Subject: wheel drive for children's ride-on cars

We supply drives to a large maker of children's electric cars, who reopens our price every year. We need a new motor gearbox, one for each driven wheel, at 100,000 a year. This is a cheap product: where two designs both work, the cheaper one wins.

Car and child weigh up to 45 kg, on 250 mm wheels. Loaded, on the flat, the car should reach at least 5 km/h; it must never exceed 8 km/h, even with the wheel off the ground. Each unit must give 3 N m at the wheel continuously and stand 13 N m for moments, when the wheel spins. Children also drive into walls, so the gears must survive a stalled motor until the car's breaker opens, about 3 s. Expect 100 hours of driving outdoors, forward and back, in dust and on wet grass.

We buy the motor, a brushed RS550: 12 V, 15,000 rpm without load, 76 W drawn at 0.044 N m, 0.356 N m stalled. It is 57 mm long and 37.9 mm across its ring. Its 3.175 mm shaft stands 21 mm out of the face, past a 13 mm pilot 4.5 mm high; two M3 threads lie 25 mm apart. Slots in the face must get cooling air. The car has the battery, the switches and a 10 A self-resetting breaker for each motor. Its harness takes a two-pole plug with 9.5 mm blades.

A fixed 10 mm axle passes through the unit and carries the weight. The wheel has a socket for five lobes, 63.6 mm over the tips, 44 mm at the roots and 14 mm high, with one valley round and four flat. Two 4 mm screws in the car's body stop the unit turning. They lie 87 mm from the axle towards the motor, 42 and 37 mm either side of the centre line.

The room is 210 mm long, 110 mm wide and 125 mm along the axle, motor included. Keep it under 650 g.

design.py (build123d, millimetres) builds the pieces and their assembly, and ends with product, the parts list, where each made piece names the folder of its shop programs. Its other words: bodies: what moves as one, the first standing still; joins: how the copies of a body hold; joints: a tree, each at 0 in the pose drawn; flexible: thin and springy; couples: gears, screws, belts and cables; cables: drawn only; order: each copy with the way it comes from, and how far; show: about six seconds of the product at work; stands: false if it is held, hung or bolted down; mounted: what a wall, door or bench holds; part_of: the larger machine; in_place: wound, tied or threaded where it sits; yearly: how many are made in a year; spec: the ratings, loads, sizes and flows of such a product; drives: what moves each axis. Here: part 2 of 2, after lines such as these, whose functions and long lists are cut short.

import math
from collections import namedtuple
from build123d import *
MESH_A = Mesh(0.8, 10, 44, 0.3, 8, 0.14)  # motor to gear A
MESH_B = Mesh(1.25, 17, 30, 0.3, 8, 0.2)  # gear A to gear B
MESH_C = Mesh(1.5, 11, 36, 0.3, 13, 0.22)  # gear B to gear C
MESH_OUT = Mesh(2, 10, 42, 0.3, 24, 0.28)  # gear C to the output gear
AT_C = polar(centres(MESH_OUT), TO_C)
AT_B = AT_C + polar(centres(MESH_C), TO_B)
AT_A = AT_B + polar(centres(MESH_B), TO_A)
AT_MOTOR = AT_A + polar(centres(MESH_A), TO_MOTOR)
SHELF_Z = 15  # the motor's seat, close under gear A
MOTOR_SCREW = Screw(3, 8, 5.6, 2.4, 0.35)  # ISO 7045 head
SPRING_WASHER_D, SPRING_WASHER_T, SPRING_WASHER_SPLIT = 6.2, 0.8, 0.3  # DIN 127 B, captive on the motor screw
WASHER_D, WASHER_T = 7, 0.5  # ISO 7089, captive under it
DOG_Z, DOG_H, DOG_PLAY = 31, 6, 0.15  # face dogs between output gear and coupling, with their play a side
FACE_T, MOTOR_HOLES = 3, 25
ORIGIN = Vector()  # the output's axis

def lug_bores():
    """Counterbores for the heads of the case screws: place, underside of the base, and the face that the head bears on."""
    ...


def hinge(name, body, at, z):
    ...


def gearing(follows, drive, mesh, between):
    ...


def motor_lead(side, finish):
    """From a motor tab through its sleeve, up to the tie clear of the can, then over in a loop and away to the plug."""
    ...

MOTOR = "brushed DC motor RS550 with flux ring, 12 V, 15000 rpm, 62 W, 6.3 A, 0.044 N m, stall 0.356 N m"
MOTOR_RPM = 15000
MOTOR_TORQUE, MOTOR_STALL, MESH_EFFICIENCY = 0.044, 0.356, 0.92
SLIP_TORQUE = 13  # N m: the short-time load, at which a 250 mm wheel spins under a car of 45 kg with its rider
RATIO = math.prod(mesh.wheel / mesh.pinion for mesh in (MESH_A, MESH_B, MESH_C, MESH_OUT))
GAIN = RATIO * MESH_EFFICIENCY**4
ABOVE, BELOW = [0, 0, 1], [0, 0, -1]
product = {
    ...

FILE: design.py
    "pieces": {
        "Base": {"folder": "base", "material": "PP", "finish": "black plastic"},
        "Cover": {"folder": "cover", "material": "PP", "finish": "black plastic"},
        "Gear A": {"folder": "gear_a", "material": "acetal (POM)", "finish": "white plastic"},
        "Gear B": {"folder": "gear_b", "material": "PBT", "finish": "#efe9d6 plastic"},
        "Gear C": {"folder": "gear_c", "material": "acetal (POM)", "finish": "white plastic"},
        "Output gear": {"folder": "output_gear", "material": "PBT", "finish": "#efe9d6 plastic"},
        "Coupling": {"folder": "coupling", "material": "PBT", "finish": "white plastic"},
        "Pinion": {"folder": "pinion", "material": "free-cutting steel 11SMnPb30", "finish": "steel"},
        **{f"Pin {shaft}": {"folder": f"pin_{shaft.lower()}", "material": "cold-heading steel C10C", "finish": "zinc steel"} for shaft in "ABC"},
        # The motor's magnets, brushes and the plastic holder that insulates its tabs are drawn in one with the can
        "Motor": {"bought": MOTOR, "material": "steel", "finish": "zinc steel", "grams": 180,
                  "threads": [{"male": False, "d": MOTOR_SCREW.d, "pitch": 0.5, "from": [0, y, 0], "to": [0, y, -FACE_T]} for y in (MOTOR_HOLES / 2, -MOTOR_HOLES / 2)]},
        "Motor rotor": {"bought": MOTOR, "material": "steel", "finish": "steel", "grams": 75},
        "Nose screw": {"bought": "TAPPING 4.2x16", "finish": "nickel"},
        "Case screw": {"bought": "TAPPING 2.9x13", "finish": "nickel"},
        "Motor screw": {"bought": "pan head SEMS screw M3 x 8, cross recess, with captive spring and plain washers", "material": "steel", "finish": "zinc steel", "grams": 1.1,
                        "threads": [{"male": True, "d": MOTOR_SCREW.d, "pitch": 0.5, "from": [0, 0, -SPRING_WASHER_T - WASHER_T], "to": [0, 0, -MOTOR_SCREW.length]}]},
        "Capacitor": {"bought": "ceramic disc capacitor 100 nF 50 V", "material": "ceramic", "finish": "#c8782a plastic", "grams": 0.3},
        "Shrink sleeve": {"bought": "heat-shrink tube 4.8 / 2.4 x 12", "material": "polyolefin", "finish": "black rubber", "grams": 0.1},
        "Cable tie": {"bought": "cable tie 3.6 x 200, heat-stabilised nylon, 180 N", "material": "PA66", "finish": "black plastic", "grams": 0.8, "flexible": True},
        "Plug": {"bought": "2-pole plug with 9.5 mm blades, keyed and latched, 12 V 50 A", "material": "PA6", "finish": "white plastic", "grams": 9},
    },
    "bodies": {
        "case": ["Base-1"],
        "output": ["Output gear-1", "Coupling-1"],  # keyed by their dogs, with one degree of play, and shut in by base and cover
        "gear C": ["Gear C-1"],
        "gear B": ["Gear B-1"],
        "gear A": ["Gear A-1"],
        "rotor": ["Motor rotor-1", "Pinion-1"],
    },
    "joins": [
        ["Pinion-1", "Motor rotor-1", "press"],
        *[[pin, "Base-1", "press"] for pin in ("Pin A-1", "Pin B-1", "Pin C-1")],
        ["Capacitor-1", "Motor-1", "solder"],
        *[[sleeve, "Motor-1", "press"] for sleeve in ("Shrink sleeve-1", "Shrink sleeve-2")],  # shrunk over tab and lead with hot air
        ["Cable tie-1", "Base-1", "tie"],
    ],
    "joints": [
        hinge("wheel", "output", ORIGIN, DOG_Z),
        hinge("shaft C", "gear C", AT_C, DOG_Z),
        hinge("shaft B", "gear B", AT_B, DOG_Z),
        hinge("shaft A", "gear A", AT_A, DOG_Z),
        hinge("motor", "rotor", AT_MOTOR, SHELF_Z),
    ],
    "couples": [
        gearing("shaft C", "wheel", MESH_OUT, ["Gear C-1", "Output gear-1"]),
        gearing("shaft B", "shaft C", MESH_C, ["Gear B-1", "Gear C-1"]),
        gearing("shaft A", "shaft B", MESH_B, ["Gear A-1", "Gear B-1"]),
        gearing("motor", "shaft A", MESH_A, ["Pinion-1", "Gear A-1"]),
    ],
    # Rated is the motor's best efficiency and speed is without load. Peak is its stall, which only a jammed wheel reaches.
    "drives": [{"joint": "wheel", "by": ["Motor-1", "Motor rotor-1"], "rated": round(MOTOR_TORQUE * GAIN, 1), "peak": math.floor(MOTOR_STALL * GAIN),
                "speed": math.floor(MOTOR_RPM * 6 / RATIO), "brake": False}],
    # Supply: one rail, 12 V from the car's battery through its breaker, pedal switch and reversing switch; 0.9 A idle, 6.3 A working.
    # The motor draws 21 A for the moment that the wheel spins, and 44.5 A stalled; the 50 A plug and the leads bear both.
    # As in all such cars the protection is the car's: a self-resetting thermal breaker of 10 A for each motor. It holds 5.7 N m at the wheel (27 W in the
    # vented winding), and opens in about 15 s at 21 A and in 3 s at stall, before the winding has gained 60 K.
    # Motor: the car's switches drive it through the plug and the red (+) and black (-) leads of 2.5 mm2; 100 nF lies across its tabs.
    # Letting go of the pedal cuts the supply and shorts the motor, which brakes the car. The unit has no brake, encoder, sensor or board of its own.
    "cables": [motor_lead(1, "red plastic"), motor_lead(-1, "black plastic")],
    "order": [
        {"put": ["Base-1"]},
        {"group": "motor", "steps": [
            {"put": ["Motor-1", "Motor rotor-1"]},
            {"put": ["Pinion-1"], "from": ABOVE, "travel": 15},
            {"put": ["Capacitor-1"], "from": BELOW, "travel": 15},
            {"put": ["Shrink sleeve-1", "Shrink sleeve-2"], "from": [-1, 0, 0], "travel": 25},
            {"put": ["Plug-1"], "from": [-1, 0, 0], "travel": 30},
        ]},
        {"put": ["@motor"], "from": BELOW, "travel": 60},
        {"put": ["Motor screw-1", "Motor screw-2"], "from": ABOVE, "travel": 40},
        {"put": ["Cable tie-1"], "in_place": "tied"},
        {"put": ["Pin A-1", "Pin B-1", "Pin C-1"], "from": ABOVE, "travel": 60},
        # Pins, journal and teeth take 4 g of plastic-safe grease, which is not drawn
        {"put": ["Gear B-1"], "from": ABOVE, "travel": 35},
        {"put": ["Output gear-1"], "from": ABOVE, "travel": 55},
        {"put": ["Gear C-1"], "from": ABOVE, "travel": 50},
        {"put": ["Gear A-1"], "from": ABOVE, "travel": 35},
        {"put": ["Coupling-1"], "from": ABOVE, "travel": 25},
        {"put": ["Cover-1"], "from": ABOVE, "travel": 45},
        {"put": ["Nose screw-1"], "from": ABOVE, "travel": 20},
        {"put": [f"Case screw-{k + 1}" for k in range(len(lug_bores()))], "from": BELOW, "travel": 45},
    ],
    "show": [
        {"move": {"wheel": 60}, "seconds": 1},
        {"move": {"wheel": 720}, "seconds": 3, "steady": True},
        {"move": {"wheel": 360}, "seconds": 2},
    ],
    "stands": False,
    "mounted": ["Base-1"],  # on the car's axle, and screwed to its body by the two ears
    "part_of": "ride-on car",
    "spec": {
        "grams": 595,
        "size": [185, 98, None],
        "volts": 12,
        "watts": 76,  # drawn at the rated torque
        "loads": [{"joint": "wheel", "newton_metres": SLIP_TORQUE}],
    },
}
